# AC servo motor with holding brake and resolver

**Who needs it and why**
- Builders of packaging and handling machines, for direct-driven axes, some with a hanging load.
- A failed motor stops a line, so it must be quick to connect and service.

**Performance**
- 2.1 Nm continuously at 3000 rpm (660 W), with short peaks of 9.2 Nm.
- Shaft end: 370 N across its middle, 66 N along it either way.
- 20,000 running hours before a bearing change.
- With power off, hold at least 3 Nm without play.

**Fits and connections**
- Flange to DIN 42948 form A: pilot 80 j6, 3 mm high, four 7 mm holes on a 100 mm circle.
- Smooth shaft end to DIN 748, 14 k6 x 30 mm, M5 centre thread.
- Drive: 400 V three-phase, 8 A at peaks, 24 V DC for the brake, input for a two-pole resolver.
- Machine cables: M23 x 1 couplings, one 8-pole for power and one 12-pole for signals.
- Each cable exit turns by hand through at least 180 degrees, from front to rear.

**Size and mass**
- Motors stand side by side at 100 mm pitch, cables leaving to front or rear.
- At most 240 mm behind the mounting face with both cable exits facing forward, and 90 mm above the shaft axis.
- At most 5.5 kg.

**Environment**
- IP64, any mounting attitude, up to 40 °C ambient, cooled by its own surface.
- Insulation class F.

**Service**
- Resolver and connectors can be changed without drawing the rotor.

**Business**
- 6,000 a year. A middle-priced industrial product: cost matters, but not ahead of reliability.
- We machine, wind, paint and assemble. Regular suppliers cover castings, forgings, sheet metal, profiles, mouldings, stampings, rubber, springs, bearings and electrical components.

**Design reasoning**

## What the shaft asks for

**1. Load cases.** Continuous duty is 2.1 Nm x 314 rad/s = 660 W. With bearing centres 165.5 mm apart and the side load 26 mm ahead of the front one, 370 N gives 370 x 191.5 / 165.5 = 428 N at the front and 58 N at the rear. The front bearing therefore sits in the flange, close to the load.

**2. Order along the shaft.** From the front: flange and bearing, brake, rotor, rear bearing, resolver, cover. A brake behind the rear bearing would have shorter leads, but its 22 mm hub bore does not suit a shaft that must pass through a 12 mm bearing. In front, its torque goes straight into the flange. The price is a lead tube past the stator.

## An 80 mm body between the mounting bolts

**3. Housing.** An 80 mm square profile in aluminium 6063-T6, 177 mm long, has a recess along each corner for the mounting bolts. A 10 mm bolt head clears its walls by 0.36 mm. A die-cast barrel with 1.5 degrees of draft would change by 177 x tan 1.5° = 4.6 mm a side, nearly half the recess. Steel would add about 1.7 kg to a 0.9 kg housing and break the mass limit.

**4. Poles and slots.** The stack is 71.95 mm across and 74.9 mm long, with four poles and twelve slots. Its yoke is 7 mm deep. Two poles would need about twice that, leaving 2.4 mm of the 9.4 mm slot depth. Eight poles with this winding would need 24 narrow slots, and insulation would fill more of each.

**5. Turns.** Six coils have 146 turns of 0.425 mm wire, two in series per phase. At an estimated 1.59 Nm/A cold, the voltage between phases at 3000 rpm is 1.59 / √3 x 314 = 288 V. With 200 turns it would be 395 V, leaving the drive nothing to push current with. With 100 turns, the estimated 6.8 A peak would become 9.9 A, above the drive's 8 A.

**6. Rotor.** Twelve NdFeB magnets sit on a 29 mm shaft seat. Three rows, each turned 10 degrees, spread the 30 degree cogging period. Glue holds the magnets. Pins between them stop a loose one creeping round, and a wound aramid band keeps it out of the 0.5 mm running gap.

## Holding position, running and stopped

**7. Bearings.** The front 6203 is fixed. A bevelled ring clamps its outer ring without play. The rear 6201 slides, because over 165.5 mm and 60 K aluminium outgrows steel by 0.11 mm. A wave spring pushes it forward with 44 N/mm x 2.75 mm = 121 N. Hot and with the shaft up, an estimated 89 N remain, still more than the 66 N thrust, so the shaft does not shift when thrust reverses. An O-ring in each seat stops the outer rings creeping when the aluminium is warm.

**8. Brake.** A bought permanent-magnet brake rated 4 Nm holds without current. A spring-applied disc on a toothed hub would also hold, but teeth need play. Here the armature hangs on a riveted flat spring. Its 0.2 mm gap is set by sliding the hub, then locked with two set screws.

**9. Resolver.** It sits behind the rear bearing, its rotor under a nut and its stator under three clamps, so it can be turned to zero. One die-cast shield carries both bearing and resolver.

## Keeping splashes out and leads apart

**10. Seals.** An O-ring seals the flange spigot. A 1 mm FKM gasket in a 0.8 mm rebate seals the cover, whose metal lip sets the squeeze. At the shaft, a 0.145 mm gap lies ahead of the sealed bearing. A lip seal would close better but would rub all its life.

**11. Connectors.** Straight connectors would send cables up past the 90 mm limit, so angled swivels are used. Their axes are 30 mm apart and their backs have a 14.8 mm radius, so they pass with 0.4 mm between them.

**12. Leads.** Three inner plugs part the cover from the motor. Power runs on one side of the resolver and signals on the other, each bundle tied to the cover. A collar keeps them off the turning nut.

## Making 6,000 a year

- **Housing:** extruded with both channels, sawn, then bored in one chucking so that stator and end pieces share an axis.
- **Flange, shield, cover:** die-cast A380, with draft, and stock left on the machined faces. Each bearing seat is turned in one chucking with its spigot.
- **Laminations:** 214 x 6,000 = 1.28 million a year, from a progressive die, in strip with bonding varnish.
- **Slot liners and wedges:** die-cut film, folded hot.
- **Gasket:** die-cut sheet.
- **Shaft:** C45, turned, milled, drilled, and ground on its fits.
- **Small rings:** turned from bar.
- **Bought:** brake, resolver, bearings, magnets, springs, connectors, plugs, seals and screws. Coils and rotor band are wound in house.

## Assembly and service

1. Bond the stack, line the slots, draw in the coils with their wedges, add the temperature sensor and impregnate.
2. Slide the stator into the warm housing from the front, key it and cure the bond.
3. Fit balance rings, pins, magnets and band to the shaft; balance it; press on the rear bearing and brake hub.
4. Fit the front bearing and brake poles to the flange, press in the shaft, then fit circlip and gap ring. Set the brake gap.
5. Guide the rotor in on a jig, with the lead tube in its channel, and screw on the flange.
6. Fit shield, stator socket and resolver; set the resolver's zero.
7. Wire the cover on the bench, join three plugs and close it.

For service, four cover screws and three plugs expose the resolver. The rotor stays in.

## Check against the brief

- **2.1 Nm at 3000 rpm:** to be tested. Estimated 1.46 A warm, with 3 x 1.46² x 14 ohm = 90 W of copper loss.
- **9.2 Nm peak:** to be tested. The estimate is 9.5 Nm at 6.8 A: a thin margin in torque, inside the drive's 8 A. But warm at 3000 rpm it takes 261 V + √3 x 6.8 A x 14 ohm = 426 V, over the 400 V supply. Ask the buyer up to what speed the peak is needed, or wind fewer turns.
- **Shaft loads:** met. At the 13.5 mm relief groove, 370 N x 15 mm gives 23 MPa bending and 9.2 Nm gives 19 MPa shear, 40 MPa combined. Tripled for the notch, that is 120 MPa, under C45's fatigue strength of about 250 MPa.
- **20,000 h:** fatigue life is not surely met. With 187 N thrust, the front bearing's equivalent load is 0.56 x 428 + 1.8 x 187 = 576 N; a catalogue rating near 9.5 kN gives about 25,000 h. The strongest spring (133 N) and the rotor's weight with the shaft pointing down raise the thrust to 210 N, which leaves about 20,000 h and no margin. Before release, choose a weaker spring or a stronger front bearing. Grease life is to be tested.
- **Hold 3 Nm without play:** met cold by the 4 Nm rating. Heat weakens the magnet, so the maker must state the torque when hot; test each brake.
- **Flange, shaft end, cable couplings, 24 V brake, two-pole resolver:** met: 80 j6 x 3 mm, four 7 mm holes on 100 mm; 14 k6 x 30 mm, M5; M23 x 1, 8 and 12 poles; brake and resolver bought to match.
- **100 mm pitch:** met, 90 mm wide.
- **240 mm length, 90 mm height:** met, about 212 and 82 mm.
- **180 degree cable exits:** met, 0 to 180 degrees each; 199.5 degrees while the other faces forward.
- **5.5 kg:** met by estimate, about 4.5 kg; weigh the first motors.
- **Class F at 40 °C:** to be tested. An estimated 90 K rise gives 130 °C against 155 °C.
- **IP64 in any attitude:** to be tested, above all with the shaft up, when water can stand at the shaft gap.
- **Service without drawing the rotor:** met; the connectors come off with the cover.
- **Cost:** not costed; to be worked out before release.

Weak spots:

- A drive that limits the winding to 110 °C would allow rated torque only up to 20 °C ambient; its limit must be set above 130 °C.
- The inner plugs and cable ties are rated for 125 °C, and their temperature must be measured.
- The shaft gap relies on the bearing's own seal; if it leaks in the test, a lip seal must be added.
- The cover gasket's land is only 2 mm wide along the sides.
- Only the power connector has a shipping cap; the signal connector needs one too.

design.py (build123d, millimetres) builds the pieces and their assembly, and ends with product, the parts list, where each made piece names the folder of its shop programs. Its other words: bodies: what moves as one, the first standing still; joins: how the copies of a body hold; joints: a tree, each at 0 in the pose drawn; after: joints that move first; holds_by: the pair that keeps a setting, or hand, or load; flexible: thin and springy; stops: copies that meet at the end of a range; cables: drawn only; order: each copy with the way it comes from, and how far; show: about six seconds of the product at work; stands: false if it is held, hung or bolted down; mounted: what a wall, door or bench holds; flexes: a piece that bends as the hinge; part_of: the larger machine; in_place: wound, tied or threaded where it sits; carries: the load of its use; yearly: how many are made in a year; spec: the ratings, loads, sizes and flows of such a product; drives: what moves each axis; tools: tool points with their payload. Part 1 of 3:

FILE: design.py
"""AC servo motor, frame 90: 4 poles, 2.1 Nm at 3000 rpm, with holding brake, resolver and two swivel connectors.

Pieces are built with z along the shaft, counted back from the mounting face, and y up.
"""

from functools import cache
from math import copysign, cos, radians, sin, sqrt, tan

from build123d import *


# Frame
BODY_W, BODY_L = 80, 212
FLANGE_W, FLANGE_T, FLANGE_CORNER_D = 90, 7, 118
AXIS_H = FLANGE_W / 2
BOLT_CIRCLE, BOLT_D = 100, 7  # DIN 42948 form A
PILOT_D, PILOT_H, PILOT_BORE = 80, 3, 72  # DIN 42948 form A, 80 j6
LEAD_IN, RING_EDGE = 0.5, 0.4  # on seats and spigots, and on thin rings
SPIGOT_PLAY, RING_GRIP = 0.03, 0.04
STOCK = 0.5  # on cast faces that are machined
DRAFT_OUT, DRAFT_IN, CAST_R, BLEND_R = 1.5, 3, 1, 0.6

# Screws and dowels
FRONT_THREAD, REAR_THREAD, BASE_THREAD, EARTH_THREAD = 4, 3, 2.5, 4  # flange and brake; shield, clamps and cover; connectors; earth
PITCH = {2.5: 0.45, 3: 0.5, 4: 0.7, 5: 0.8}
CLEARANCE = {2.5: 2.7, 3: 3.4, 4: 4.5}
DRILL_POINT = 140
DOWEL_D, DOWEL_L, DOWEL_IN = 3, 8, 5  # ISO 2338
DOWEL_SEAT, DOWEL_HOLE, DOWEL_DRILL, DOWEL_DRILLED = 2.99, 3.05, 2.8, 6  # tight in the housing, free in flange and shield

# Housing
HOUSING_L = 177
HOUSING_END = FLANGE_T + HOUSING_L
RECESS, SHOULDER_R, RECESS_R = 10, 3, 3.9
EXTRUDED_BORE = 70
FRONT_SEAT_D, FRONT_SEAT_L = 76, 9
STATOR_SEAT_D, REAR_SEAT_D = 72, 71
CHANNEL_ANGLE, CHANNEL_W, CHANNEL_TOP, CHANNEL_R = 300, 5, 37.6, 0.8  # for the brake's lead tube
KEY_CHANNEL_ANGLE, KEY_CHANNEL_W, KEY_CHANNEL_R = 120, 3.3, 1.5  # for the stator's key
FLANGE_SCREWS = (72, 51)
SHIELD_SCREWS = (66, 40)
COVER_SCREWS = (58, 58)
FLANGE_DOWEL, SHIELD_DOWEL = (25.5, -36), (-20, -33)
FRONT_TAP_DEPTH, REAR_TAP_DEPTH = 11, 10

# Flange, behind its plate
FLANGE_RECESS = 1  # web and gap ring lie behind the shaft's shoulder, so that a hub pushed home runs free
FLANGE_WEB, FLANGE_HUB_D, FLANGE_HUB_END = 5, 49, 21
FLANGE_SPIGOT_L, FLANGE_SPIGOT_BORE = 8, 68
FLANGE_RIB_W, FLANGE_RIB_END = 2.5, 13
SEAL_CORD, SEAL_GROOVE_W, SEAL_GROOVE_DEPTH = 1.5, 2.1, 1.2
FLANGE_SEAL_Z, FLANGE_O_RING = 11, 73
FLANGE_SEAL_D = FRONT_SEAT_D - 2 * SEAL_GROOVE_DEPTH
GAP_RING_D, GAP_RING_T, GAP_RING_BORE, GAP_RING_GRIP, THROAT_D = 32, 2.5, 17.3, 0.06, 29  # IP64: a narrow gap before the sealed bearing, and no oil seal
GAP_RING_END = FLANGE_RECESS + GAP_RING_T
HEAD_BORE, FLANGE_SCREW_Z, BRAKE_SCREW_Z = 7.5, 4.3, 7.5
SEAL_WASHER = (4.1, 7, 1)  # bore, outside, thickness; closes the holes of the brake screws
BRAKE_CIRCLE, BRAKE_BOSS_D = 52, 11
BRAKE_SCREW_ANGLES, PLAIN_RIB_ANGLES = (40, 140, 270), (90, 205, 335)  # uneven, so that the brake fits only with its lead tube before the channel

# Bearings: bore, outside, width, inner ring
FRONT_BEARING, FRONT_BEARING_Z = (17, 40, 12, 24.4), 5  # 6203-2RS C3, fixed
REAR_BEARING, REAR_BEARING_Z = (12, 32, 10, 18.4), 171.5  # 6201-2RS C3, floating
FRONT_BEARING_END = FRONT_BEARING_Z + FRONT_BEARING[2]
REAR_BEARING_END = REAR_BEARING_Z + REAR_BEARING[2]
JOURNAL_GRIP, SEAT_GRIP, FLOAT_PLAY = 0.01, 0.02, 0.02  # k5; N6; G6
# At 100 C the N6 seat has 0.013 of play, as H6 has in steel: an O-ring in each seat keeps the outer ring from creeping
FRONT_CREEP_Z, FRONT_CREEP_RING_D = FRONT_BEARING_Z + FRONT_BEARING[2] / 2, 39.5
FRONT_CREEP_GROOVE_D = FRONT_BEARING[1] + 2 * SEAL_GROOVE_DEPTH
# Retaining rings: groove diameter, thickness, width of the back
BORE_RING = (42.5, 1.75, 3.9)  # for a bore of 40
BORE_RING_BEVEL, BORE_GROOVE_D, BORE_GROOVE_LEAD = 15, 43.5, 0.3  # it spreads on its bevel until it clamps the outer ring on its shoulder: 0.13 of take-up either way
BEARING_CLIP = (16.2, 1, 2.3)  # DIN 471, 17
RING_PLAY = 0.1
# Preload: 44 N/mm, 120 N and 1000 MPa as fitted; 107 to 133 N over the room's tolerance, and 89 N at least when hot with the shaft up, against 66 N of thrust
WAVE_D, WAVE_BORE, WAVE_T, WAVE_TURNS, WAVES, WAVE_FREE, WAVE_ROOM = 31.2, 24.8, 0.45, 3, 3.5, 6.25, 3.5
WAVE_PRESS = 0.3  # the spring is drawn this much higher than its room, not at its free height

# Stator: 2 x 146 turns of 0.425 wire a phase, 270 long each, give 19 ohm between phases; 1.59 Nm/A cold, and 1.44 Nm/A with the magnets at 115 C
# Warm, 2.1 Nm takes 1.46 A and 91 W of copper loss, and the winding rises by 90 K; 1.6 A gives 2.3 Nm and 6.8 A gives 9.5 Nm
LAMINATIONS, LAMINATION_T = 214, 0.35
STACK_L = LAMINATIONS * LAMINATION_T
STACK_END = 151
STACK_Z = STACK_END - STACK_L
STATOR_D, STATOR_BORE = STATOR_SEAT_D - 0.05, 37  # the play is the bond line
SLOTS, TOOTH_W, SLOT_MOUTH, SLOT_TOP, SLOT_FLOOR, SLOT_R = 12, 5.4, 2.2, 19.6, 29, 1
SLOT_ANGLE = 360 / SLOTS
NOTCH_D, NOTCH_R, LEAD_NOTCH_FLOOR = 3.1, 35.9, 34.3  # a notch under each channel of the housing
STATOR_KEY_L = 20  # ISO 2338; clocks the stack and holds its torque beside the bond
LINER_T, LINER_OUT = 0.25, 2.5
LINER_LIP = SLOT_TOP + 0.2  # where the tooth tip's fillet ends
WEDGE_T, WEDGE_R, WEDGE_LAP = 0.35, 0.75, 3.2  # the wedge is a U whose legs lie inside the liner: so long is the way from the wires to the iron
WEDGE_END = LINER_LIP + WEDGE_LAP
LINER_L = round(STACK_L + 2 * LINER_OUT)
COIL_SPAN = 3 * SLOT_ANGLE  # full pitch for four poles
# A phase enters an outer coil at this slot, leaves it one span on, enters the inner coil opposite two spans on, and leaves that for the star point
PHASE_SLOTS = {"U": 15, "V": 255, "W": 135}  # 30, 150 and 270 electrical degrees
OUTER_COILS = [slot + COIL_SPAN / 2 for slot in PHASE_SLOTS.values()]
INNER_COILS = [(angle + 2 * COIL_SPAN) % 360 for angle in OUTER_COILS]
INNER_RISE, HEAD_BORE_D = 5.5, 41
OUTER_HEAD_R, OUTER_HEAD_Z, OUTER_KNEE = (29.8, 34), (3, 13), 8
WRAP_T, WRAP_Z = 0.3, 0.5  # insulates the heads from the housing
PAPER_T, PAPER_R, PAPER_TOP = 0.25, 29.4, 15  # phase insulation between the tiers
SENSOR, SENSOR_ANGLE = (2.6, 7, 2), 273
SENSOR_SLEEVE_T, SENSOR_SLEEVE_L = 0.5, 16  # shut at one end, it laps the leads by 8: protective separation from the winding

# Rotor: 1 kg cm2 without the brake; the rows of magnets are turned by a third of a slot, against cogging
POLES, MAGNET_ROWS, ROW_PITCH, MAGNET_T = 4, 3, 25, 3.2
MAGNET_L = ROW_PITCH - 0.1  # end play, so that the rows go in between the balance rings; the glue fills it
MAGNET_ARC, MAGNET_CROWN, MAGNET_EDGE = 81.5, 56, 1.2
MAGNET_SKEW = SLOT_ANGLE / MAGNET_ROWS
ROTOR_L = MAGNET_ROWS * ROW_PITCH
ROTOR_Z = STACK_END - ROTOR_L
CORE_D = 29  # turned on the shaft
MAGNET_D = CORE_D + 2 * MAGNET_T
MAGNET_PIN_D, MAGNET_PIN_L, MAGNET_PIN_IN = 2, 8, 6  # ISO 8745, in a drilled hole; each magnet lies between two pins, with 0.15 of play
BAND_T, BAND_LAP, BALANCE_T, BALANCE_BORE = 0.3, 1, 4, 24

# Brake: the magnet lies between the inner pole's flange and the outer pole, and its flux closes through the armature: 760 N, 4.4 Nm
# The coil's 420 ampere-turns drive that flux across the bypass gap instead, and the flat spring lifts the armature with 30 N
BRAKE_D, BRAKE_BORE, BRAKE_L, BRAKE_SPIGOT_L, BRAKE_TAP_DEPTH, BRAKE_GAP = 60, 32, 25, 1.5, 7.5, 0.2
BRAKE_POCKET, BRAKE_BACK, BRAKE_MAGNET, BRAKE_MAGNET_L = (40, 55), 8, (46, 58), 2
BYPASS_GAP, BYPASS_L, BRAKE_COIL_L = 0.5, 3.5, 11
OUTER_POLE_Z = BRAKE_BACK + BRAKE_MAGNET_L
BRAKE_COIL_Z = OUTER_POLE_Z + BYPASS_L
ARMATURE_BORE, ARMATURE_T, BRAKE_SPRING_BORE, BRAKE_SPRING_T, BRAKE_SPRING_PAD = 35, 4, 39, 0.5, 8  # the spring lies flat for so many degrees to each side of a rivet
RIVET_CIRCLE, RIVET_D, RIVET_HEAD_D, RIVET_HEAD_T, RIVET_ROOM = 47, 3, 5.5, 1.2, 0.4  # three to the hub and three between them to the armature
HUB_D, HUB_BORE, HUB_L, HUB_DISC_D, HUB_DISC_T = 34, 22, 20, 55, 4
ARMATURE_Z = FLANGE_HUB_END + BRAKE_L
BRAKE_SPRING_Z = ARMATURE_Z + ARMATURE_T
HUB_Z = BRAKE_SPRING_Z + BRAKE_GAP + BRAKE_SPRING_T
RIVET_GRIP = BRAKE_SPRING_T + ARMATURE_T - RIVET_HEAD_T - RIVET_ROOM
SET_SCREW_L, SET_SCREW_Z, SET_SCREW_ANGLES = 5, 13, (210, 330)  # they lock the hub where it gives the gap
KEY_W, KEY_L, KEY_IN, KEY_Z = 6, 14, 3.5, 60  # DIN 6885 A, P9 in shaft and hub
TUBE_W, TUBE_H, TUBE_WALL, TUBE_R = 4.4, 2.8, 0.5, 35.95  # a stiff tube carries the brake's leads past armature and stator
TUBE_Z, TUBE_FOOT_L, TUBE_END = FLANGE_HUB_END + BRAKE_COIL_Z + 1.5, 7, 182

# Rear shield, from the end of the housing
SHIELD_WEB, SHIELD_HUB_D, SHIELD_HUB_Z = 4, 39, -13
SHIELD_WALL, SHIELD_THROAT = 2, 24
EAR_D, EAR_T, EAR_ROOT = 7, 3, 0.8  # the ears also pilot the cover
CREEP_RING_Z = REAR_BEARING_Z + REAR_BEARING[2] / 2 - HOUSING_END
CREEP_GROOVE_D = REAR_BEARING[1] + 2 * SEAL_GROOVE_DEPTH
CREEP_RING_D = 31.5
SPRING_SEAT = REAR_BEARING_END + WAVE_ROOM - HOUSING_END
RESOLVER_SEAT = SPRING_SEAT + SHIELD_WALL
RESOLVER_BOSS_D, CLAMP_CIRCLE, CLAMP_BOSS_D, CLAMP_ANGLE, CLAMP_DEPTH = 42, 44, 7, 90, 7
WEB_Z = -STOCK - SHIELD_WEB
WINDOW_R, WINDOW, WINDOW_CORNER = 27.5, (7.3, 13.3), 2  # cast; it takes the stator's socket
RIM_NOTCH_FLOOR, RIM_NOTCH_D = 33.8, 11  # cast; it lets the brake's lead tube pass
EARTH, EARTH_BOSS_D, EARTH_BOSS_H = (28, 5), 8, 4
LOCK_WASHER = (4.3, 8, 0.5)  # DIN 6798 A: bore, outside, thickness
LUG_D, LUG_T, LUG_L, LUG_BARREL_D, LUG_BARREL_L, LUG_BARREL_H = 8, 0.8, 13, 3.2, 5, 1.7

# Resolver, size 15
RESOLVER_D, RESOLVER_L, RESOLVER_STEP, RESOLVER_BACK_D, RESOLVER_BORE = 36.8, 16, 10, 34, 20.6
RESOLVER_ROTOR_D, RESOLVER_SLEEVE_D, RESOLVER_ROTOR_BORE, RESOLVER_PLAY = 20, 15, 9.52, 0.04
TRANSFORMER_Z, RESOLVER_STACK_Z, RESOLVER_WINDING_BORE = (2, 6), (9, 14), 24
RESOLVER_Z = HOUSING_END + RESOLVER_SEAT
RESOLVER_END = RESOLVER_Z + RESOLVER_L
WASHER_D, WASHER_T, WASHER_HEEL, WASHER_HEEL_Y = 9, 2, 0.5, 2.2  # a clamp stands on its heel and on the resolver's rim, clear of the boss between
CLAMP_Z = RESOLVER_SEAT + RESOLVER_STEP - WASHER_HEEL
SPACER_D, SPACER_BORE, SPACER_L = 17, 9.6, RESOLVER_Z - REAR_BEARING_END  # its face is the abutment of 16.2 that a 6201 asks for

# Shaft
OUTPUT_D, OUTPUT_L = 14, 30  # DIN 748, 14 k6
CENTRE_THREAD, CENTRE_DEPTH, CENTRE_DRILLED, CENTRE_MOUTH, TAIL_CENTRE = 5, 12.5, 17, 8, 3.5  # DIN 332
ABUTMENT_D, NECK_D, TAIL_D, SMALL_EDGE = 21.9, 18, 9.5, 0.3  # the shoulder's face reaches 21.3, and a 6203 asks for 21.2
NUT_THREAD, NUT_PITCH, NUT_RELIEF_D, SHAFT_END = 8, 0.75, 6.8, 208
NUT_W, NUT_T = 13, 4  # ISO 4035
RELIEF_W, RELIEF_DEPTH = 1.5, 0.25  # run-out for the grinding wheel
HUB_SEAT_Z, FRONT_RING_Z, NECK_Z = HUB_Z - 2, ROTOR_Z - BALANCE_T, STACK_END + BALANCE_T
HUB_SEAT_D, RING_SEAT_D = HUB_BORE + JOURNAL_GRIP, BALANCE_BORE + RING_GRIP
# Diameter, start, end
SHAFT_STEPS = [
    (OUTPUT_D, -OUTPUT_L, 0),
    (FRONT_BEARING[0] + JOURNAL_GRIP, 0, FRONT_BEARING_END),
    (ABUTMENT_D, FRONT_BEARING_END, HUB_SEAT_Z),
    (HUB_SEAT_D, HUB_SEAT_Z, FRONT_RING_Z),
    (RING_SEAT_D, FRONT_RING_Z, ROTOR_Z),
    (CORE_D, ROTOR_Z, STACK_END),
    (RING_SEAT_D, STACK_END, NECK_Z),
    (NECK_D, NECK_Z, REAR_BEARING_Z),
    (REAR_BEARING[0] + JOURNAL_GRIP, REAR_BEARING_Z, REAR_BEARING_END - 0.5),
    (TAIL_D, REAR_BEARING_END - 0.5, RESOLVER_END - 2),
    (NUT_THREAD, RESOLVER_END - 2, SHAFT_END),
]
SHAFT_FITS = [d for d, _, _ in SHAFT_STEPS if d not in (ABUTMENT_D, CORE_D, NECK_D, NUT_THREAD)]  # ground
# Floor diameter, start, width
SHAFT_GROOVES = [
    (OUTPUT_D - 2 * RELIEF_DEPTH, -RELIEF_W, RELIEF_W),
    (BEARING_CLIP[0], FRONT_BEARING_Z - BEARING_CLIP[1] - RING_PLAY, BEARING_CLIP[1] + RING_PLAY),
    (FRONT_BEARING[0] - 2 * RELIEF_DEPTH, FRONT_BEARING_END - RELIEF_W, RELIEF_W),
    (HUB_BORE - 2 * RELIEF_DEPTH, HUB_SEAT_Z - RELIEF_W, RELIEF_W),
    (HUB_BORE - 2 * RELIEF_DEPTH, FRONT_RING_Z - RELIEF_W, RELIEF_W),
    (BALANCE_BORE - 2 * RELIEF_DEPTH, ROTOR_Z - RELIEF_W, RELIEF_W),
    (BALANCE_BORE - 2 * RELIEF_DEPTH, STACK_END, RELIEF_W),
    (REAR_BEARING[0] - 2 * RELIEF_DEPTH, REAR_BEARING_Z, RELIEF_W),
    (NUT_RELIEF_D, RESOLVER_END - 2, RELIEF_W),
]

# Rear cover
GASKET_T, GASKET_PLAY = 1, 0.1
COVER_LIP, REBATE_DEPTH, REBATE_R = 1, 0.8, 8  # the lip bears on the housing, and the gasket is squeezed by a fifth in its rebate
COVER_Z = HOUSING_END
COVER_L = BODY_L - COVER_Z
COVER_CORNER_D, COVER_EDGE, COVER_SEAM, COVER_SINK_D = 100.5, 0.8, 0.3, 8
SUNK_HEAD_D, COVER_SCREW_L = 6.72, 35  # ISO 10642 M3
COVER_DRAFT, COVER_DRAFT_IN = 0.9, 2
COVER_WALL, COVER_ROOF, COVER_BOSS_R, COVER_ROOM_R = 3, 3.5, 5, 4
COVER_RIB_W, COVER_RIB_H, COVER_RIB_R = 4.4, 8.6, 2
COVER_CORES, COVER_CORE_D = (60.4, 60.4), 9  # the bosses are hollow round their screws
GUARD_BORE, GUARD_D, GUARD_GAP = 26, 30, 0.7  # a collar on the floor fences the leads off the turning nut
ANCHOR_ANGLES, ANCHOR_D, ANCHOR_H, ANCHOR_HOLE, ANCHOR_DEPTH = (30, 150), 7.5, 2.5, 3.5, 4.2  # a boss on the floor for the tie of each bundle
ANCHOR_Z = COVER_L - COVER_WALL - ANCHOR_H
PORT_D, PORT_L, PORT_DEPTH = 14, 6, 6.2  # lead hole, and thread of the connector screws
BUSH_BORE, BUSH_L, BUSH_COLLAR_D, BUSH_COLLAR_T = 11.6, 5, 16.4, 0.7

# Connectors, size 1 (M23); their own z is up and their mouths look along y
CONNECTOR_X, CONNECTOR_BACK = 15, 14.5
CONNECTOR_Z = BODY_L - CONNECTOR_BACK
BASE_W, BASE_R, BASE_T, BASE_H, BASE_SCREWS, SCALLOP_R = 25.7, 3, 2.6, 10.6, 19.8, 3.3
SCALLOP_EDGE, STOP_W, STOP_Y = 1, 2, -5.7
COLLAR_H, SWIVEL_COLLAR_D, LEG_D, LEG_BLEND = 14, 23.4, 24, 1.5
BARREL_D, BARREL_H, BARREL_END = 28.2, 27.7, 22.5
BACK_R, BACK_BLEND, TAB_W = 14.8, 0.7, 4  # the back is round about the swivel's axis, so that the two pass each other
BACK_FLAT, BACK_FLAT_H = 0.25, 19.5
SPANNER_W, SPANNER_Y = 26.2, (9, 15)
SEAM, SEAM_W, LEDGE_W = [(-16, 39.5), (-10, 34), (-5, 34), (8.5, 20), (15, 12)], 0.2, 0.6
MOUTH_D, MOUTH_END = 23, 41  # M23 x 1
SWIVEL_D, SWIVEL_BORE, SWIVEL_SEAL_Z = 16, 12, 9
SNAP_D, SNAP_WIRE, SNAP_Z = 16.9, 0.8, 3.5
BASE_SEAL_D = 20
INSERT_D, INSERT_Y, INSERT_L = 20, 21, 11
PIN_TAIL, PIN_NOSE, CHAMBER_L = 2, 7, 6  # each crimp lies 4 deep in a chamber of its own: 12 of creepage from a phase to the brake's and sensor's contacts
POWER_PINS = {"U": (-6.3, 1.6), "V": (-2.5, 5.8), "W": (2.5, 5.8), "PE": (6.3, 1.6)}
AUX_PINS = {"T+": (-4.6, -5.3), "T-": (-1.6, -6.7), "B-": (1.6, -6.7), "B+": (4.6, -5.3)}  # 5.6 clear of the phases' pins
SIGNAL_PLACES = [(6.5 * cos(radians(10 + 40 * k)), 6.5 * sin(radians(10 + 40 * k))) for k in range(9)] + [(2.5 * cos(radians(90 + 120 * k)), 2.5 * sin(radians(90 + 120 * k))) for k in range(3)]
SIGNAL_PINS = [SIGNAL_PLACES[k] for k in (0, 1, 3, 4, 6, 7)]
CAP_D, CAP_L, CAP_END, CAP_RIM_D, CAP_RIM_L = 25.6, 21.5, 18, 29, 3.5
CAP_FLOOR, CAP_BORE, CAP_BEAD_D, CAP_BEAD = 1.3, 23.2, 22.7, (5, 8)  # its bead grips the thread's crests

# Inner plugs, which part the cover from the motor; sizes are width, length, height
CAVITY_PITCH, CAVITY_W, CAVITY_DEPTH = 3, 2.2, 3
STATOR_CAVITIES = {"PE": (0.5, 1.5), "U": (-0.5, 1.5), "V": (-0.5, 0.5), "W": (0.5, 0.5), "T+": (-0.5, -1.5), "T-": (0.5, -1.5)}  # in pitches; an empty row parts the sensor from the phases
STATOR_SOCKET, STATOR_SOCKET_Z, SOCKET_LIP, SOCKET_BARB = (7, 13, 13), 177, 0.8, 0.5
STATOR_PLUG, BRAKE_SOCKET_L, BRAKE_PLUG, RESOLVER_SOCKET, RESOLVER_PLUG = (7, 13, 5), 7, (TUBE_H, TUBE_W, 4), (4, 10.5, 5), (3.4, 9.5, 2.5)
SHROUD_T, NOSE_L, NOSE_PLAY, SMALL_PITCH = 0.5, 4, 0.05, 1.25
RESOLVER_SOCKET_ANGLE, RESOLVER_SOCKET_R, RESOLVER_SOCKET_Z = 255, 16.5, 13  # it leaves 18 degrees each way for setting the zero

# Leads: power on the right of the resolver and its signals on the left, each tied to the cover, with length to hold this off and reach the plugs
LOOP_R, LOOP_Z, BUNDLE, PORT_BUNDLE = 30, 201.5, 0.36, 0.6  # a bundle lies as its contacts do, at these scales
POWER_TURN, SIGNAL_TURN = (335, 355, 375, 405), (225, 195, 165, 135)
LINK_Z, PHASE_LEAD_Z = STACK_END + 18.5, STACK_END + 20  # laced on the rear heads
LINK_R, STAR_R, PHASE_LEAD_R, COIL_TAP = 33.2, 23.5, 30.8, (26, 14.3)
TIE_BORE, TIE_T, TIE_W, TIE_HEAD, TIE_PEG = 6.6, 0.8, 2.5, 4.5, 3.8

LOW = (Align.CENTER, Align.CENTER, Align.MIN)
HIGH = (Align.CENTER, Align.CENTER, Align.MAX)


def slope(angle):
    return tan(radians(angle))


def polar(r, angle):
    return r * cos(radians(angle)), r * sin(radians(angle))


def radial(angle, u, v=0.0):
    """The place u out along that angle and v across it."""
    c, s = polar(1, angle)
    return u * c - v * s, u * s + v * c


def corners(spacing):
    return [(sx * spacing[0] / 2, sy * spacing[1] / 2) for sx, sy in ((1, 1), (-1, 1), (-1, -1), (1, -1))]


BRAKE_SCREWS = [polar(BRAKE_CIRCLE / 2, angle) for angle in BRAKE_SCREW_ANGLES]
ANCHORS = [polar(LOOP_R * cos(radians(15)), angle) for angle in ANCHOR_ANGLES]


def outline(points, plane=Plane.XY):
    """A closed sketch through points; a third number rounds that corner."""
    flat = [p[:2] for p in points]
    if sum(a[0] * b[1] - a[1] * b[0] for a, b in zip(flat, flat[1:] + flat[:1])) < 0:
        flat.reverse()
    with BuildSketch(plane) as sketch:
        Polygon(*flat, align=None)
        for x, y, r in (p for p in points if len(p) == 3):
            fillet(sketch.vertices().sort_by_distance((x, y, 0))[0], r)
    return sketch.sketch


def section(points):
    """The half section (radius, z) of a round piece."""
    return outline(points, Plane.XZ)


def ring_section(bore, outside, z0, z1, edge=0.0):
    """The half section of a ring, its four edges chamfered by edge."""
    a, b = bore / 2, outside / 2
    if not edge:
        return section([(a, z0), (b, z0), (b, z1), (a, z1)])
    return section([(a + edge, z0), (b - edge, z0), (b, z0 + edge), (b, z1 - edge), (b - edge, z1), (a + edge, z1), (a, z1 - edge), (a, z0 + edge)])


def turned(half_section):
    """A round feature, to be placed off the axis."""
    with BuildPart() as feature:
        revolve(half_section, Axis.Z)
    return feature.part


def inside_corners(part):
    """The sharp edges at which two faces of a casting meet in a valley."""
    solid, meeting, valleys = part.solid(), {}, []
    for face in solid.faces():
        for edge in face.edges():
            meeting.setdefault(edge, []).append(face)
    for edge, faces in meeting.items():
        middle = edge.position_at(0.5)
        a, b = faces[0].normal_at(middle), faces[-1].normal_at(middle)
        if a.get_angle(b) > 10 and solid.is_inside(middle + (a - b).normalized() * 0.05):
            valleys.append(edge)
    return valleys


def drilled_depth(size, depth):
    """How deep the tap drill's full diameter goes under a thread of that depth."""
    return depth + 2.5 * PITCH[size]


@cache
def blind_hole(d, depth, drill, drilled):
    """A tapped or reamed hole along -z, with the drilled hole and its point below it."""
    with BuildPart() as hole:
        tip = drilled + drill / 2 / slope(DRILL_POINT / 2)
        revolve(section([(0, 0), (d / 2 + 0.2, 0), (d / 2, -0.2), (d / 2, -depth), (drill / 2, -depth), (drill / 2, -drilled), (0, -tip)]), Axis.Z)
    return hole.part


def tapped_hole(size, depth):
    return blind_hole(size, depth, size - PITCH[size], drilled_depth(size, depth))


def dowel_hole():
    return blind_hole(DOWEL_SEAT, DOWEL_IN, DOWEL_DRILL, DOWEL_DRILLED)


# ---------------------------------------------------------------- frame


@cache
def flange_casting():
    """The flange as it leaves the die, parted at the back of its plate."""
    out, inside = slope(DRAFT_OUT), slope(DRAFT_IN)
    parting, spigot_end, hub_end = FLANGE_T + STOCK, FLANGE_T + FLANGE_SPIGOT_L + STOCK, FLANGE_HUB_END + STOCK
    pilot, spigot, seat = PILOT_D / 2 + STOCK, FRONT_SEAT_D / 2 + STOCK, FRONT_BEARING[1] / 2 - STOCK / 2
    with BuildPart() as casting:
        with BuildSketch(Plane.XY.offset(parting)):
            Rectangle(FLANGE_W, FLANGE_W)
            Circle(FLANGE_CORNER_D / 2, mode=Mode.INTERSECT)
        extrude(amount=-(FLANGE_T + 2 * STOCK), taper=DRAFT_OUT)
        Cylinder(PILOT_D / 2 - 2, 4 * FLANGE_T, mode=Mode.SUBTRACT)
        revolve(section([
            (GAP_RING_D / 2 - STOCK, FLANGE_RECESS), (PILOT_BORE / 2, FLANGE_RECESS, CAST_R), (PILOT_BORE / 2 + 0.3, -PILOT_H - STOCK), (pilot - 0.2, -PILOT_H - STOCK), (pilot, -STOCK),
            (spigot, parting), (spigot - FLANGE_SPIGOT_L * out, spigot_end), (FLANGE_SPIGOT_BORE / 2 + (spigot_end - FLANGE_WEB) * inside, spigot_end),
            (FLANGE_SPIGOT_BORE / 2, FLANGE_WEB, 1.5), (FLANGE_HUB_D / 2, FLANGE_WEB, 1.5), (FLANGE_HUB_D / 2 - (hub_end - FLANGE_WEB) * inside, hub_end),
            (seat, hub_end), (seat - 0.65, FRONT_BEARING_Z + STOCK, CAST_R), (THROAT_D / 2 - STOCK, FRONT_BEARING_Z + STOCK), (THROAT_D / 2 - STOCK - 0.3, GAP_RING_END - STOCK),
            (GAP_RING_D / 2 - STOCK - 0.3, GAP_RING_END - STOCK)]), Axis.Z)
        with BuildSketch(Plane.XY.offset(FLANGE_WEB - 1)):
            with Locations(*[Rotation(0, 0, a) for a in BRAKE_SCREW_ANGLES + PLAIN_RIB_ANGLES]), Locations(((FLANGE_HUB_D + FLANGE_SPIGOT_BORE) / 4, 0)):
                Rectangle((FLANGE_SPIGOT_BORE - FLANGE_HUB_D) / 2 + 4.5, FLANGE_RIB_W + 1)
        extrude(amount=FLANGE_RIB_END - FLANGE_WEB + 1, taper=DRAFT_IN)
        with Locations(*BRAKE_SCREWS):
            with Locations((0, 0, FLANGE_WEB - 1)):
                Cone(BRAKE_BOSS_D / 2 + 0.3, BRAKE_BOSS_D / 2 - 0.7, hub_end - FLANGE_WEB + 1, align=LOW)
            Cone(HEAD_BORE / 2 - 0.2, HEAD_BORE / 2 - 0.7, BRAKE_SCREW_Z - STOCK, align=LOW, mode=Mode.SUBTRACT)
            with Locations((0, 0, BRAKE_SCREW_Z - STOCK)):
                Cone(1.4, 2.1, hub_end - BRAKE_SCREW_Z + STOCK, align=LOW, mode=Mode.SUBTRACT)
        fillet(inside_corners(casting.part), BLEND_R)
    return casting.part


def flange_front_cut():
    """The turned line of the flange's front: pilot and mounting face."""
    r = PILOT_D / 2
    return [(PILOT_BORE / 2 - 1, -PILOT_H), (r - LEAD_IN, -PILOT_H), (r, LEAD_IN - PILOT_H), (r, 0), (FLANGE_CORNER_D / 2 + 1, 0)]


def flange_back_cut():
    """The turned line of the flange's back: spigot and housing face."""
    r, end = (FRONT_SEAT_D - SPIGOT_PLAY) / 2, FLANGE_T + FLANGE_SPIGOT_L
    return [(FLANGE_SPIGOT_BORE / 2 - 0.5, end), (r - LEAD_IN, end), (r, end - LEAD_IN), (r, FLANGE_T), (FLANGE_CORNER_D / 2 + 1, FLANGE_T)]


def flange_bearing_cut():
    """The bored line from the hub's face: bearing seat, shoulder and throat."""
    r = (FRONT_BEARING[1] - SEAT_GRIP) / 2
    return [(r + LEAD_IN, FLANGE_HUB_END), (r, FLANGE_HUB_END - LEAD_IN), (r, FRONT_BEARING_Z), (THROAT_D / 2, FRONT_BEARING_Z), (THROAT_D / 2, 1)]


def flange_gap_cut():
    """The bored line from the front: seat of the gap ring."""
    r = GAP_RING_D / 2
    return [(r + LEAD_IN, FLANGE_RECESS), (r, FLANGE_RECESS + LEAD_IN), (r, GAP_RING_END), (THROAT_D / 2 - 1, GAP_RING_END)]


def bore_ring_bevel(r):
    """Where the bevel of the bore ring and of its groove lies at that radius."""
    return FRONT_BEARING_END + BORE_RING[1] - (r - FRONT_BEARING[1] / 2) * slope(BORE_RING_BEVEL)


@cache
def make_flange():
    far = FLANGE_CORNER_D / 2 + 1
    with BuildPart() as flange:
        add(flange_casting())
        front, back, bore, gap = flange_front_cut(), flange_back_cut(), flange_bearing_cut(), flange_gap_cut()
        revolve(section([*front, (far, -2 * PILOT_H), (front[0][0], -2 * PILOT_H)]), Axis.Z, mode=Mode.SUBTRACT)
        revolve(section([*back, (far, FLANGE_HUB_END), (back[0][0], FLANGE_HUB_END)]), Axis.Z, mode=Mode.SUBTRACT)
        split(bisect_by=Plane.XY.offset(FLANGE_HUB_END), keep=Keep.BOTTOM)
        revolve(section([*bore, (0, bore[-1][1]), (0, FLANGE_HUB_END)]), Axis.Z, mode=Mode.SUBTRACT)
        revolve(section([*gap, (0, GAP_RING_END), (0, FLANGE_RECESS)]), Axis.Z, mode=Mode.SUBTRACT)
        mouth, floor, wall = FRONT_BEARING[1] / 2 - 1, BORE_GROOVE_D / 2, FRONT_BEARING_END - BORE_GROOVE_LEAD
        revolve(section([(mouth, wall), (floor, wall), (floor, bore_ring_bevel(floor)), (mouth, bore_ring_bevel(mouth))]), Axis.Z, mode=Mode.SUBTRACT)
        revolve(ring_section(THROAT_D, FRONT_CREEP_GROOVE_D, FRONT_CREEP_Z - SEAL_GROOVE_W / 2, FRONT_CREEP_Z + SEAL_GROOVE_W / 2), Axis.Z, mode=Mode.SUBTRACT)
        revolve(ring_section(FLANGE_SEAL_D, PILOT_D, FLANGE_SEAL_Z - SEAL_GROOVE_W / 2, FLANGE_SEAL_Z + SEAL_GROOVE_W / 2), Axis.Z, mode=Mode.SUBTRACT)
        with PolarLocations(BOLT_CIRCLE / 2, 4, 45):
            Hole(BOLT_D / 2)
        with Locations(Plane.XY.rotated((180, 0, 0))), Locations(*corners(FLANGE_SCREWS)):
            CounterBoreHole(CLEARANCE[FRONT_THREAD] / 2, HEAD_BORE / 2, FLANGE_SCREW_Z)
        with Locations(*BRAKE_SCREWS):
            Hole(CLEARANCE[FRONT_THREAD] / 2)
            Cylinder(HEAD_BORE / 2, BRAKE_SCREW_Z, align=LOW, mode=Mode.SUBTRACT)
        with Locations(FLANGE_DOWEL):
            Hole(DOWEL_HOLE / 2)
    return flange.part


def housing_outline():
    """The extruded profile: a square with a rounded recess along each corner."""
    a, b = BODY_W / 2, BODY_W / 2 - RECESS
    corner = [(a, b, SHOULDER_R), (b, b, RECESS_R), (b, a, SHOULDER_R)]
    return [(x * c - y * s, x * s + y * c, r) for c, s in ((1, 0), (0, 1), (-1, 0), (0, -1)) for x, y, r in corner]


@cache
def housing_void():
    """The extruded bore with its two channels."""
    with BuildSketch() as void:
        Circle(EXTRUDED_BORE / 2)
        for angle, width, corner in ((CHANNEL_ANGLE, CHANNEL_W, CHANNEL_R), (KEY_CHANNEL_ANGLE, KEY_CHANNEL_W, KEY_CHANNEL_R)):
            with PolarLocations(CHANNEL_TOP - width, 1, angle):
                RectangleRounded(2 * width, width, corner)
    return void.sketch


def housing_bore_cut():
    """The bored line from the flange end: O-ring seat, stator seat, shoulder and shield seat."""
    a, b, c, shoulder = FRONT_SEAT_D / 2, STATOR_SEAT_D / 2, REAR_SEAT_D / 2, STACK_END - FLANGE_T
    return [(a + LEAD_IN, 0), (a, 3 * LEAD_IN), (a, FRONT_SEAT_L), (b + LEAD_IN, FRONT_SEAT_L), (b, FRONT_SEAT_L + 3 * LEAD_IN), (b, shoulder), (c, shoulder), (c, HOUSING_L)]


@cache
def make_housing():
    with BuildPart() as housing:
        extrude(outline(housing_outline()), HOUSING_L)
        extrude(housing_void(), HOUSING_L, mode=Mode.SUBTRACT)
        mouth = [(REAR_SEAT_D / 2, HOUSING_L - LEAD_IN), (REAR_SEAT_D / 2 + LEAD_IN, HOUSING_L)]
        revolve(section([(0, 0), *housing_bore_cut()[:-1], *mouth, (0, HOUSING_L)]), Axis.Z, mode=Mode.SUBTRACT)
        with Locations(*[Location((x, y, 0), (180, 0, 0)) for x, y in corners(FLANGE_SCREWS)]):
            add(tapped_hole(FRONT_THREAD, FRONT_TAP_DEPTH), mode=Mode.SUBTRACT)
        with Locations(Location((*FLANGE_DOWEL, 0), (180, 0, 0)), (*SHIELD_DOWEL, HOUSING_L)):
            add(dowel_hole(), mode=Mode.SUBTRACT)
        with Locations(*[(x, y, HOUSING_L) for x, y in corners(SHIELD_SCREWS) + corners(COVER_SCREWS)]):
            add(tapped_hole(REAR_THREAD, REAR_TAP_DEPTH), mode=Mode.SUBTRACT)
    return housing.part


def shield_ears():
    """Four ears for the screws and one for the dowel, blended into the web."""
    back, rim = -STOCK, REAR_SEAT_D / 2
    with BuildPart() as ears:
        with BuildSketch(Plane.XY.offset(back)):
            for x, y in (*corners(SHIELD_SCREWS), SHIELD_DOWEL):
                SlotCenterPoint((x * (1 + EAR_ROOT) / 2, y * (1 + EAR_ROOT) / 2), (x, y), EAR_D)
        plain = extrude(amount=EAR_T - back, taper=DRAFT_IN)
        revolve(ring_section(RESOLVER_BOSS_D, FLANGE_W, back - 1, back), Axis.Z)
        fillet(inside_corners(ears.part), BLEND_R)
        revolve(section([(rim - 9, back), (rim - 0.3, back), (rim - 0.5, EAR_T), (rim - 9, EAR_T)]), Axis.Z, mode=Mode.INTERSECT)
        add(plain)
    return ears.part


@cache
def shield_casting():
    """The rear shield as it leaves the die, parted at the back of its web."""
    inside = slope(DRAFT_IN)
    lean = SHIELD_WEB * inside
    back, face, nose, top = -STOCK, -STOCK - SHIELD_WEB, SHIELD_HUB_Z - STOCK, CLAMP_Z + STOCK
    rim, seat, cup, throat = REAR_SEAT_D / 2 + STOCK, REAR_BEARING[1] / 2 - STOCK / 2, RESOLVER_D / 2 - STOCK / 2, SHIELD_THROAT / 2 - STOCK
    with BuildPart() as casting:
        revolve(section([
            (rim, back), (RESOLVER_BOSS_D / 2 + (top - back) * inside, back, CAST_R), (RESOLVER_BOSS_D / 2, top), (cup, top), (cup - 0.55, RESOLVER_SEAT + STOCK, CAST_R),
            (throat + 0.3, RESOLVER_SEAT + STOCK), (throat, SPRING_SEAT - STOCK), (seat - 0.65, SPRING_SEAT - STOCK, CAST_R), (seat, nose), (SHIELD_HUB_D / 2 - 0.45, nose),
            (SHIELD_HUB_D / 2, face, 1.5), (rim - 0.2, face)]), Axis.Z)
        with Locations((0, 0, back)):
            with PolarLocations(CLAMP_CIRCLE / 2, 3, CLAMP_ANGLE), Locations((0, 0, -1)):
                Cone(CLAMP_BOSS_D / 2 + 0.3, CLAMP_BOSS_D / 2 - 0.1, top - back + 1, align=LOW)
            with Locations(EARTH):
                Cone(EARTH_BOSS_D / 2 + 0.3, EARTH_BOSS_D / 2, EARTH_BOSS_H - back, align=LOW)
        with BuildSketch(Plane.XY.offset(back)):
            with PolarLocations(WINDOW_R, 1, CHANNEL_ANGLE):
                RectangleRounded(*(size + 2 * lean for size in WINDOW), WINDOW_CORNER + lean)
        extrude(amount=-SHIELD_WEB, taper=DRAFT_IN, mode=Mode.SUBTRACT)
        with Locations((0, 0, face)), PolarLocations(RIM_NOTCH_FLOOR + RIM_NOTCH_D / 2, 1, CHANNEL_ANGLE):
            Cone(RIM_NOTCH_D / 2 + lean, RIM_NOTCH_D / 2, SHIELD_WEB, align=LOW, mode=Mode.SUBTRACT)
        fillet(inside_corners(casting.part), BLEND_R)
        add(shield_ears())
    return casting.part


def shield_spigot_cut():
    """The turned line of the spigot and the ears' seat."""
    r, face = (REAR_SEAT_D - SPIGOT_PLAY) / 2, -STOCK - SHIELD_WEB
    return [(r - LEAD_IN, face), (r, face + LEAD_IN), (r, 0), (BODY_W / 2 + 3, 0)]


def shield_bearing_cut():
    """The bored line of the floating bearing's seat and the spring's floor."""
    r = (REAR_BEARING[1] + FLOAT_PLAY) / 2
    return [(r + LEAD_IN, SHIELD_HUB_Z), (r, SHIELD_HUB_Z + LEAD_IN), (r, SPRING_SEAT), (SHIELD_THROAT / 2, SPRING_SEAT), (SHIELD_THROAT / 2, RESOLVER_SEAT + 1)]


def shield_resolver_cut():
    """The bored line of the resolver's seat."""
    r = (RESOLVER_D + RESOLVER_PLAY) / 2
    return [(r + 0.3, CLAMP_Z), (r, CLAMP_Z - 0.3), (r, RESOLVER_SEAT), (SHIELD_THROAT / 2 - 1, RESOLVER_SEAT)]


@cache
def make_shield():
    with BuildPart() as shield:
        add(shield_casting())
        split(bisect_by=Plane.XY.offset(SHIELD_HUB_Z), keep=Keep.TOP)
        split(bisect_by=Plane.XY.offset(CLAMP_Z), keep=Keep.BOTTOM)
        spigot, bearing, resolver = shield_spigot_cut(), shield_bearing_cut(), shield_resolver_cut()
        revolve(section([*spigot, (spigot[-1][0], spigot[0][1])]), Axis.Z, mode=Mode.SUBTRACT)
        revolve(section([*bearing, (0, bearing[-1][1]), (0, SHIELD_HUB_Z)]), Axis.Z, mode=Mode.SUBTRACT)
        revolve(section([*resolver, (0, RESOLVER_SEAT), (0, CLAMP_Z)]), Axis.Z, mode=Mode.SUBTRACT)
        revolve(ring_section(SHIELD_THROAT, CREEP_GROOVE_D, CREEP_RING_Z - SEAL_GROOVE_W / 2, CREEP_RING_Z + SEAL_GROOVE_W / 2), Axis.Z, mode=Mode.SUBTRACT)
        with Locations(*corners(SHIELD_SCREWS)):
            Hole(CLEARANCE[REAR_THREAD] / 2)
        with Locations(SHIELD_DOWEL):
            Hole(DOWEL_HOLE / 2)
        with Locations(EARTH):
            Hole(EARTH_THREAD / 2)
        with Locations((0, 0, CLAMP_Z)), PolarLocations(CLAMP_CIRCLE / 2, 3, CLAMP_ANGLE):
            add(tapped_hole(REAR_THREAD, CLAMP_DEPTH), mode=Mode.SUBTRACT)
    return shield.part


def cover_room(inset=0.0, ribs=True):
    """The inside of the cover, inset from its mouth: it leaves a boss in each corner, and two ribs for the connectors' inner screws."""
    side, top, boss = BODY_W / 2 - COVER_WALL - inset, BODY_W / 2 - COVER_ROOF - inset, COVER_SCREWS[0] / 2 - COVER_BOSS_R - inset
    hollow, bulge, root = COVER_ROOM_R - inset, COVER_BOSS_R + inset, COVER_RIB_R - inset
    rib, half, tip = CONNECTOR_X - BASE_SCREWS / 2, COVER_RIB_W / 2 + inset, BODY_W / 2 - COVER_RIB_H - inset
    cheek = CONNECTOR_X + BASE_SCREWS / 2 - half
    right = [(boss, -side, hollow), (boss, -boss, bulge), (side, -boss, hollow), (side, boss, hollow), (cheek, boss, bulge), (cheek, top, root)]
    if ribs:
        right += [(rib + half, top, root), (rib + half, tip, half - 0.5), (rib - half, tip, half - 0.5), (rib - half, top, root)]
    return right + [(-x, y, r) for x, y, r in reversed(right)]


@cache
def cover_casting():
    """The cover as it leaves the die, parted at its mouth."""
    top_stock = STOCK + 0.2
    with BuildPart() as casting:
        with BuildSketch(Plane.XY.offset(-STOCK)):
            with Locations((0, top_stock / 2)):
                Rectangle(BODY_W, BODY_W + top_stock)
            Circle(COVER_CORNER_D / 2, mode=Mode.INTERSECT)
        extrude(amount=COVER_L + STOCK, taper=COVER_DRAFT)
        chamfer(casting.faces().sort_by(Axis.Z)[-1].edges(), COVER_EDGE)
        floor = COVER_L - COVER_WALL
        loft([outline(cover_room((z + STOCK) * slope(COVER_DRAFT_IN)), Plane.XY.offset(z)) for z in (-STOCK, floor)], ruled=True, mode=Mode.SUBTRACT)
        fillet(casting.faces().filter_by(Plane.XY).sort_by(Axis.Z)[1].edges(), CAST_R)
        tip, bore, rim = RESOLVER_END + GUARD_GAP - COVER_Z, GUARD_BORE / 2, GUARD_D / 2
        lean = (floor - tip) * slope(DRAFT_IN)
        revolve(section([(bore - 2, floor + 1), (bore - 2, floor), (bore - lean, floor, CAST_R), (bore, tip, 0.4), (rim, tip, 0.4), (rim + lean, floor, CAST_R), (rim + 2, floor), (rim + 2, floor + 1)]), Axis.Z)
        boss = ANCHOR_D / 2 + ANCHOR_H * slope(DRAFT_IN)
        with Locations(*ANCHORS):
            add(turned(section([(0, ANCHOR_Z), (ANCHOR_D / 2, ANCHOR_Z, 0.4), (boss, floor, BLEND_R), (boss + 1, floor), (boss + 1, floor + 1), (0, floor + 1)])))
        deep = floor - 1
        core = section([(0, -STOCK), (COVER_CORE_D / 2, -STOCK), (COVER_CORE_D / 2 - deep * slope(COVER_DRAFT_IN), deep, CAST_R), (0, deep)])
        with Locations(*corners(COVER_CORES)):
            add(turned(core), mode=Mode.SUBTRACT)
    return casting.part


def connector_screws():
    """Where the eight screws stand on the cover's roof: x and z."""
    return [(side * CONNECTOR_X + x, CONNECTOR_Z - COVER_Z + z) for side in (1, -1) for x, z in corners((BASE_SCREWS, BASE_SCREWS))]


def rebate_outline(inset=0.0):
    """An octagon inside the lip of the cover's mouth."""
    half, diagonal = BODY_W / 2 - COVER_LIP - inset, COVER_CORNER_D / 2 - 1.5 * COVER_LIP - inset
    flat = round(diagonal * sqrt(2) - half, 2)
    return [(x * c - y * s, x * s + y * c, REBATE_R - inset) for c, s in ((1, 0), (0, 1), (-1, 0), (0, -1)) for x, y in ((half, flat), (flat, half))]


@cache
def make_cover():
    with BuildPart() as cover:
        add(cover_casting())
        split(bisect_by=Plane.XY, keep=Keep.TOP)
        split(bisect_by=Plane.XZ.offset(-BODY_W / 2), keep=Keep.TOP)
        chamfer(cover.faces().sort_by(Axis.Z)[0].outer_wire().edges(), COVER_SEAM)
        extrude(outline(rebate_outline()), REBATE_DEPTH, mode=Mode.SUBTRACT)
        with Locations(*[(x, y, COVER_L) for x, y in corners(COVER_SCREWS)]):
            CounterSinkHole(CLEARANCE[REAR_THREAD] / 2, COVER_SINK_D / 2, counter_sink_angle=90)
        with Locations(*[Location((side * CONNECTOR_X, BODY_W / 2, CONNECTOR_Z - COVER_Z), (-90, 0, 0)) for side in (1, -1)]):
            CounterSinkHole(PORT_D / 2, PORT_D / 2 + LEAD_IN, PORT_L, counter_sink_angle=90)
        with Locations(*[Location((x, BODY_W / 2, z), (-90, 0, 0)) for x, z in connector_screws()]):
            add(tapped_hole(BASE_THREAD, PORT_DEPTH), mode=Mode.SUBTRACT)
        with Locations(*[(x, y, ANCHOR_Z) for x, y in ANCHORS]):
            Cylinder(ANCHOR_HOLE / 2, ANCHOR_DEPTH, align=LOW, mode=Mode.SUBTRACT)
    return cover.part


def gasket_outline():
    return rebate_outline(GASKET_PLAY)


def gasket_window():
    return cover_room(2 * GASKET_PLAY, ribs=False)


@cache
def make_gasket():
    with BuildPart() as gasket:
        with BuildSketch():
            add(outline(gasket_outline()))
            add(outline(gasket_window()), mode=Mode.SUBTRACT)
            with Locations(*corners(COVER_SCREWS)):
                Circle(CLEARANCE[REAR_THREAD] / 2, mode=Mode.SUBTRACT)
        extrude(amount=GASKET_T)
    return gasket.part


@cache
def make_gap_ring():
    """Closes the throat, through which the bearing is pressed and its circlip fitted, with a narrow gap to the shaft."""
    with BuildPart() as ring:
        revolve(ring_section(GAP_RING_BORE, GAP_RING_D + GAP_RING_GRIP, 0, GAP_RING_T, RING_EDGE), Axis.Z)
    return ring.part


# ---------------------------------------------------------------- stator


def flank(u, inset=0.0):
    """Half the width of a slot at u from the axis, inset from the tooth."""
    return u * slope(SLOT_ANGLE / 2) - (TOOTH_W / 2 + inset) / cos(radians(SLOT_ANGLE / 2))


def slot_outline():
    half = [(STATOR_BORE / 2 - 1, SLOT_MOUTH / 2), (SLOT_TOP, SLOT_MOUTH / 2, 0.2), (SLOT_TOP, flank(SLOT_TOP), 0.2), (SLOT_FLOOR, flank(SLOT_FLOOR), SLOT_R)]
    return half + [(p[0], -p[1], *p[2:]) for p in reversed(half)]


def lead_notch_outline():
    half = [(LEAD_NOTCH_FLOOR, CHANNEL_W / 2, CHANNEL_R), (CHANNEL_TOP, CHANNEL_W / 2, CHANNEL_R)]
    return half + [(u, -v, r) for u, v, r in reversed(half)]


@cache
def make_lamination():
    with BuildPart() as lamination:
        with BuildSketch():
            Circle(STATOR_D / 2)
            Circle(STATOR_BORE / 2, mode=Mode.SUBTRACT)
            with PolarLocations(0, SLOTS, SLOT_ANGLE / 2):
                add(outline(slot_outline()), mode=Mode.SUBTRACT)
            with PolarLocations(NOTCH_R, 1, KEY_CHANNEL_ANGLE):
                Circle(NOTCH_D / 2, mode=Mode.SUBTRACT)
            with PolarLocations(0, 1, CHANNEL_ANGLE):
                add(outline(lead_notch_outline()), mode=Mode.SUBTRACT)
        extrude(amount=LAMINATION_T)
    return lamination.part

def liner_outline():
    floor, inner_lip = SLOT_FLOOR - LINER_T, LINER_LIP + LINER_T * sin(radians(SLOT_ANGLE / 2))
    side = [(floor, flank(floor, LINER_T), SLOT_R - LINER_T), (inner_lip, flank(inner_lip, LINER_T)), (LINER_LIP, flank(LINER_LIP)), (SLOT_FLOOR, flank(SLOT_FLOOR), SLOT_R)]
    return outline(side + [(p[0], -p[1], *p[2:]) for p in reversed(side)])


@cache
def make_liner():
    """Polyester film, folded to the slot."""
    with BuildPart() as liner:
        extrude(liner_outline(), LINER_L / 2, both=True)
    return liner.part


def wedge_outline():
    base, inner_end = SLOT_TOP + WEDGE_T, WEDGE_END + WEDGE_T * sin(radians(SLOT_ANGLE / 2))
    side = [(SLOT_TOP, flank(SLOT_TOP, LINER_T), WEDGE_R), (WEDGE_END, flank(WEDGE_END, LINER_T)), (inner_end, flank(inner_end, LINER_T + WEDGE_T)), (base, flank(base, LINER_T + WEDGE_T), WEDGE_R - WEDGE_T)]
    back = [(p[0], -p[1], *p[2:]) for p in reversed(side)]
    return outline(side + back)


@cache
def make_wedge():
    """Polyester film, folded to a U."""
    with BuildPart() as wedge:
        extrude(wedge_outline(), LINER_L / 2, both=True)
    return wedge.part


def coil_side(angle, z):
    """The section of the wires in the slot at that angle; it narrows between the wedge's legs."""
    top, waist, floor = SLOT_TOP + WEDGE_T, WEDGE_END + WEDGE_T, SLOT_FLOOR - LINER_T
    half = [(top, flank(top, LINER_T + WEDGE_T), 1), (waist, flank(waist, LINER_T + WEDGE_T)), (floor, flank(floor, LINER_T), 1.5)]
    return outline(half + [(p[0], -p[1], *p[2:]) for p in reversed(half)], Plane.XY.rotated((0, 0, angle)).offset(z))


@cache
def make_inner_coil():
    """146 turns over three teeth; its heads pass over the knees of the outer coils."""
    bend, tooth = STACK_L / 2 + INNER_RISE, (COIL_SPAN - SLOT_ANGLE) / 2
    with BuildPart() as coil:
        extrude(coil_side(-COIL_SPAN / 2, 0), bend)
        revolve(coil_side(-COIL_SPAN / 2, bend), Axis((0, 0, bend), (*polar(-1, -tooth), 0)), 90)
        revolve(coil.faces().filter_by(GeomType.PLANE).sort_by(Axis.Y)[-1], Axis.Z, tooth)
        with Locations((0, 0, LINER_L / 2)):
            Cylinder(HEAD_BORE_D / 2, STACK_L, align=LOW, mode=Mode.SUBTRACT)
        mirror(about=Plane.XZ)
        mirror(about=Plane.XY)
    return coil.part


@cache
def make_outer_coil():
    """146 turns over three teeth; its heads are bent out behind the slots."""
    end, (r0, r1), (z0, z1) = STACK_L / 2, OUTER_HEAD_R, OUTER_HEAD_Z
    upright = Plane.XZ.rotated((0, 0, -COIL_SPAN / 2))
    knee = [(SLOT_TOP, 0), (SLOT_FLOOR, 0), (SLOT_FLOOR, end + z0 + 0.5), (r1 - 2, end + z0 + 0.5), (r1 - 2, end + OUTER_KNEE), (SLOT_TOP, end + OUTER_KNEE, 5)]
    with BuildPart() as coil:
        extrude(coil_side(-COIL_SPAN / 2, 0), end + OUTER_KNEE)
        extrude(outline(knee, upright), SLOT_FLOOR / 2, both=True, mode=Mode.INTERSECT)
        with Locations(Rotation(0, 0, -COIL_SPAN / 2)), Locations(Location((SLOT_FLOOR + 0.5, 0, end + (z0 + OUTER_KNEE) / 2 + 0.2))):
            Box(6, 7, OUTER_KNEE - z0 - 0.6)
        head = [(r0, end + z0, 1.2), (r1, end + z0, 1.2), (r1, end + z1, 1.2), (r0, end + z1, 1.2)]
        revolve(outline(head, Plane.XZ), Axis((0, 0, 0), (0, 0, -1)), COIL_SPAN / 2 + SLOT_ANGLE / 4)
        mirror(about=Plane.XZ)
        mirror(about=Plane.XY)
    return coil.part


@cache
def make_head_wrap():
    with BuildPart() as wrap:
        revolve(ring_section(2 * OUTER_HEAD_R[1], 2 * (OUTER_HEAD_R[1] + WRAP_T), WRAP_Z, OUTER_HEAD_Z[1]), Axis.Z)
    return wrap.part


@cache
def make_phase_paper():
    """A collar between the inner and the outer heads; it is folded in over each pair of knees, and between the inner coils."""
    tooth, outside = (COIL_SPAN - SLOT_ANGLE) / 2, PAPER_R + PAPER_T
    with BuildPart() as paper:
        revolve(ring_section(2 * PAPER_R, 2 * outside, WRAP_Z, PAPER_TOP), Axis.Z)
        for angle in INNER_COILS:
            start = Plane.XZ.rotated((0, 0, angle - tooth))
            revolve(outline([(SLOT_FLOOR, 0), (outside + 1, 0), (outside + 1, OUTER_KNEE), (SLOT_FLOOR, OUTER_KNEE)], start), Axis.Z, 2 * tooth, mode=Mode.SUBTRACT)
            revolve(outline([(SLOT_TOP, OUTER_KNEE), (outside, OUTER_KNEE), (outside, OUTER_KNEE + PAPER_T), (SLOT_TOP, OUTER_KNEE + PAPER_T)], start), Axis.Z, 2 * tooth)
            for turn, top in ((-tooth, OUTER_KNEE + PAPER_T), (tooth, OUTER_KNEE + PAPER_T), (2 * tooth, PAPER_TOP)):
                with Locations((0, 0, WRAP_Z)), PolarLocations(SLOT_TOP, 1, angle + turn):
                    Box(PAPER_R + PAPER_T / 2 - SLOT_TOP, PAPER_T, top - WRAP_Z, align=(Align.MIN, Align.CENTER, Align.MIN))
    return paper.part


@cache
def make_sensor_sleeve():
    """Open toward +y, where the leads leave."""
    width, length, height = SENSOR
    with BuildPart() as sleeve:
        with Locations((0, -SENSOR_SLEEVE_L / 2, 0)):
            Box(width + 2 * SENSOR_SLEEVE_T, SENSOR_SLEEVE_L, height + 2 * SENSOR_SLEEVE_T, align=(Align.CENTER, Align.MIN, Align.MIN))
        fillet(sleeve.edges().filter_by(Axis.Y), SENSOR_SLEEVE_T)
        with Locations((0, SENSOR_SLEEVE_T - SENSOR_SLEEVE_L / 2, SENSOR_SLEEVE_T)):
            Box(width, SENSOR_SLEEVE_L, height, align=(Align.CENTER, Align.MIN, Align.MIN), mode=Mode.SUBTRACT)
    return sleeve.part


@cache
def make_sensor():
    with BuildPart() as sensor:
        Box(*SENSOR, align=LOW)
        fillet(sensor.edges().filter_by(Axis.Y).group_by(Axis.Z)[-1], 1)
    return sensor.part


# ---------------------------------------------------------------- rotor


def shaft_line(steps, stock=0.0):
    """The outline (radius, z) of shaft steps from the free end toward the core, each with its lead-in; stock is left on the fits."""
    points = []
    for d, start, end in steps:
        edge, more = SMALL_EDGE if d in (TAIL_D, ABUTMENT_D, RING_SEAT_D) else LEAD_IN, stock * (d in SHAFT_FITS)
        foot = max(d / 2 - edge, points[-1][0] if points else 0)
        points += [(foot, start)] * (not points or foot > points[-1][0])
        points += [(d / 2 + more, start + copysign(edge + more, end - start)), (d / 2 + more, end)]
    return points


FRONT_STEPS = [step for step in SHAFT_STEPS if step[1] <= ROTOR_Z]
REAR_STEPS = [(d, end, start) for d, start, end in reversed(SHAFT_STEPS) if start >= ROTOR_Z]
# Angle and middle of each magnet, row by row
MAGNET_SEATS = [(pole * 360 / POLES + (row - 1) * MAGNET_SKEW, ROTOR_Z + (row + 0.5) * ROW_PITCH) for row in range(MAGNET_ROWS) for pole in range(POLES)]
MAGNET_PINS = [(angle + 180 / POLES, z) for angle, z in MAGNET_SEATS]


def outward(r, angle, z):
    """A place at that radius whose z looks away from the axis, and whose x lies along it."""
    return Plane((*polar(r, angle), z), (0, 0, 1), (*polar(1, angle), 0)).location


@cache
def make_shaft():
    with BuildPart() as shaft:
        revolve(section([(0, -OUTPUT_L), *shaft_line(FRONT_STEPS)[:-1], *reversed(shaft_line(REAR_STEPS)[:-1]), (0, SHAFT_END)]), Axis.Z)
        for d, start, width in SHAFT_GROOVES:
            revolve(ring_section(d, d + 2, start, start + width), Axis.Z, mode=Mode.SUBTRACT)
        with Locations(Location((0, 0, -OUTPUT_L), (180, 0, 0))):
            add(blind_hole(CENTRE_THREAD, CENTRE_DEPTH, CENTRE_THREAD - PITCH[CENTRE_THREAD], CENTRE_DRILLED), mode=Mode.SUBTRACT)
            Cone(0, CENTRE_MOUTH / 2, CENTRE_MOUTH / 2 / slope(30), align=HIGH, mode=Mode.SUBTRACT)
        with Locations((0, 0, SHAFT_END)):
            Cone(0, TAIL_CENTRE / 2, TAIL_CENTRE / 2 / slope(30), align=HIGH, mode=Mode.SUBTRACT)
        with BuildSketch(Plane.XZ.offset(KEY_IN - HUB_BORE / 2)):
            with Locations((0, KEY_Z)):
                SlotOverall(KEY_L, KEY_W, rotation=90)
        extrude(amount=-KEY_W, mode=Mode.SUBTRACT)
        with Locations(*[outward(CORE_D / 2, *pin) for pin in MAGNET_PINS]):
            Cylinder(MAGNET_PIN_D / 2, MAGNET_PIN_IN, align=HIGH, mode=Mode.SUBTRACT)
    return shaft.part
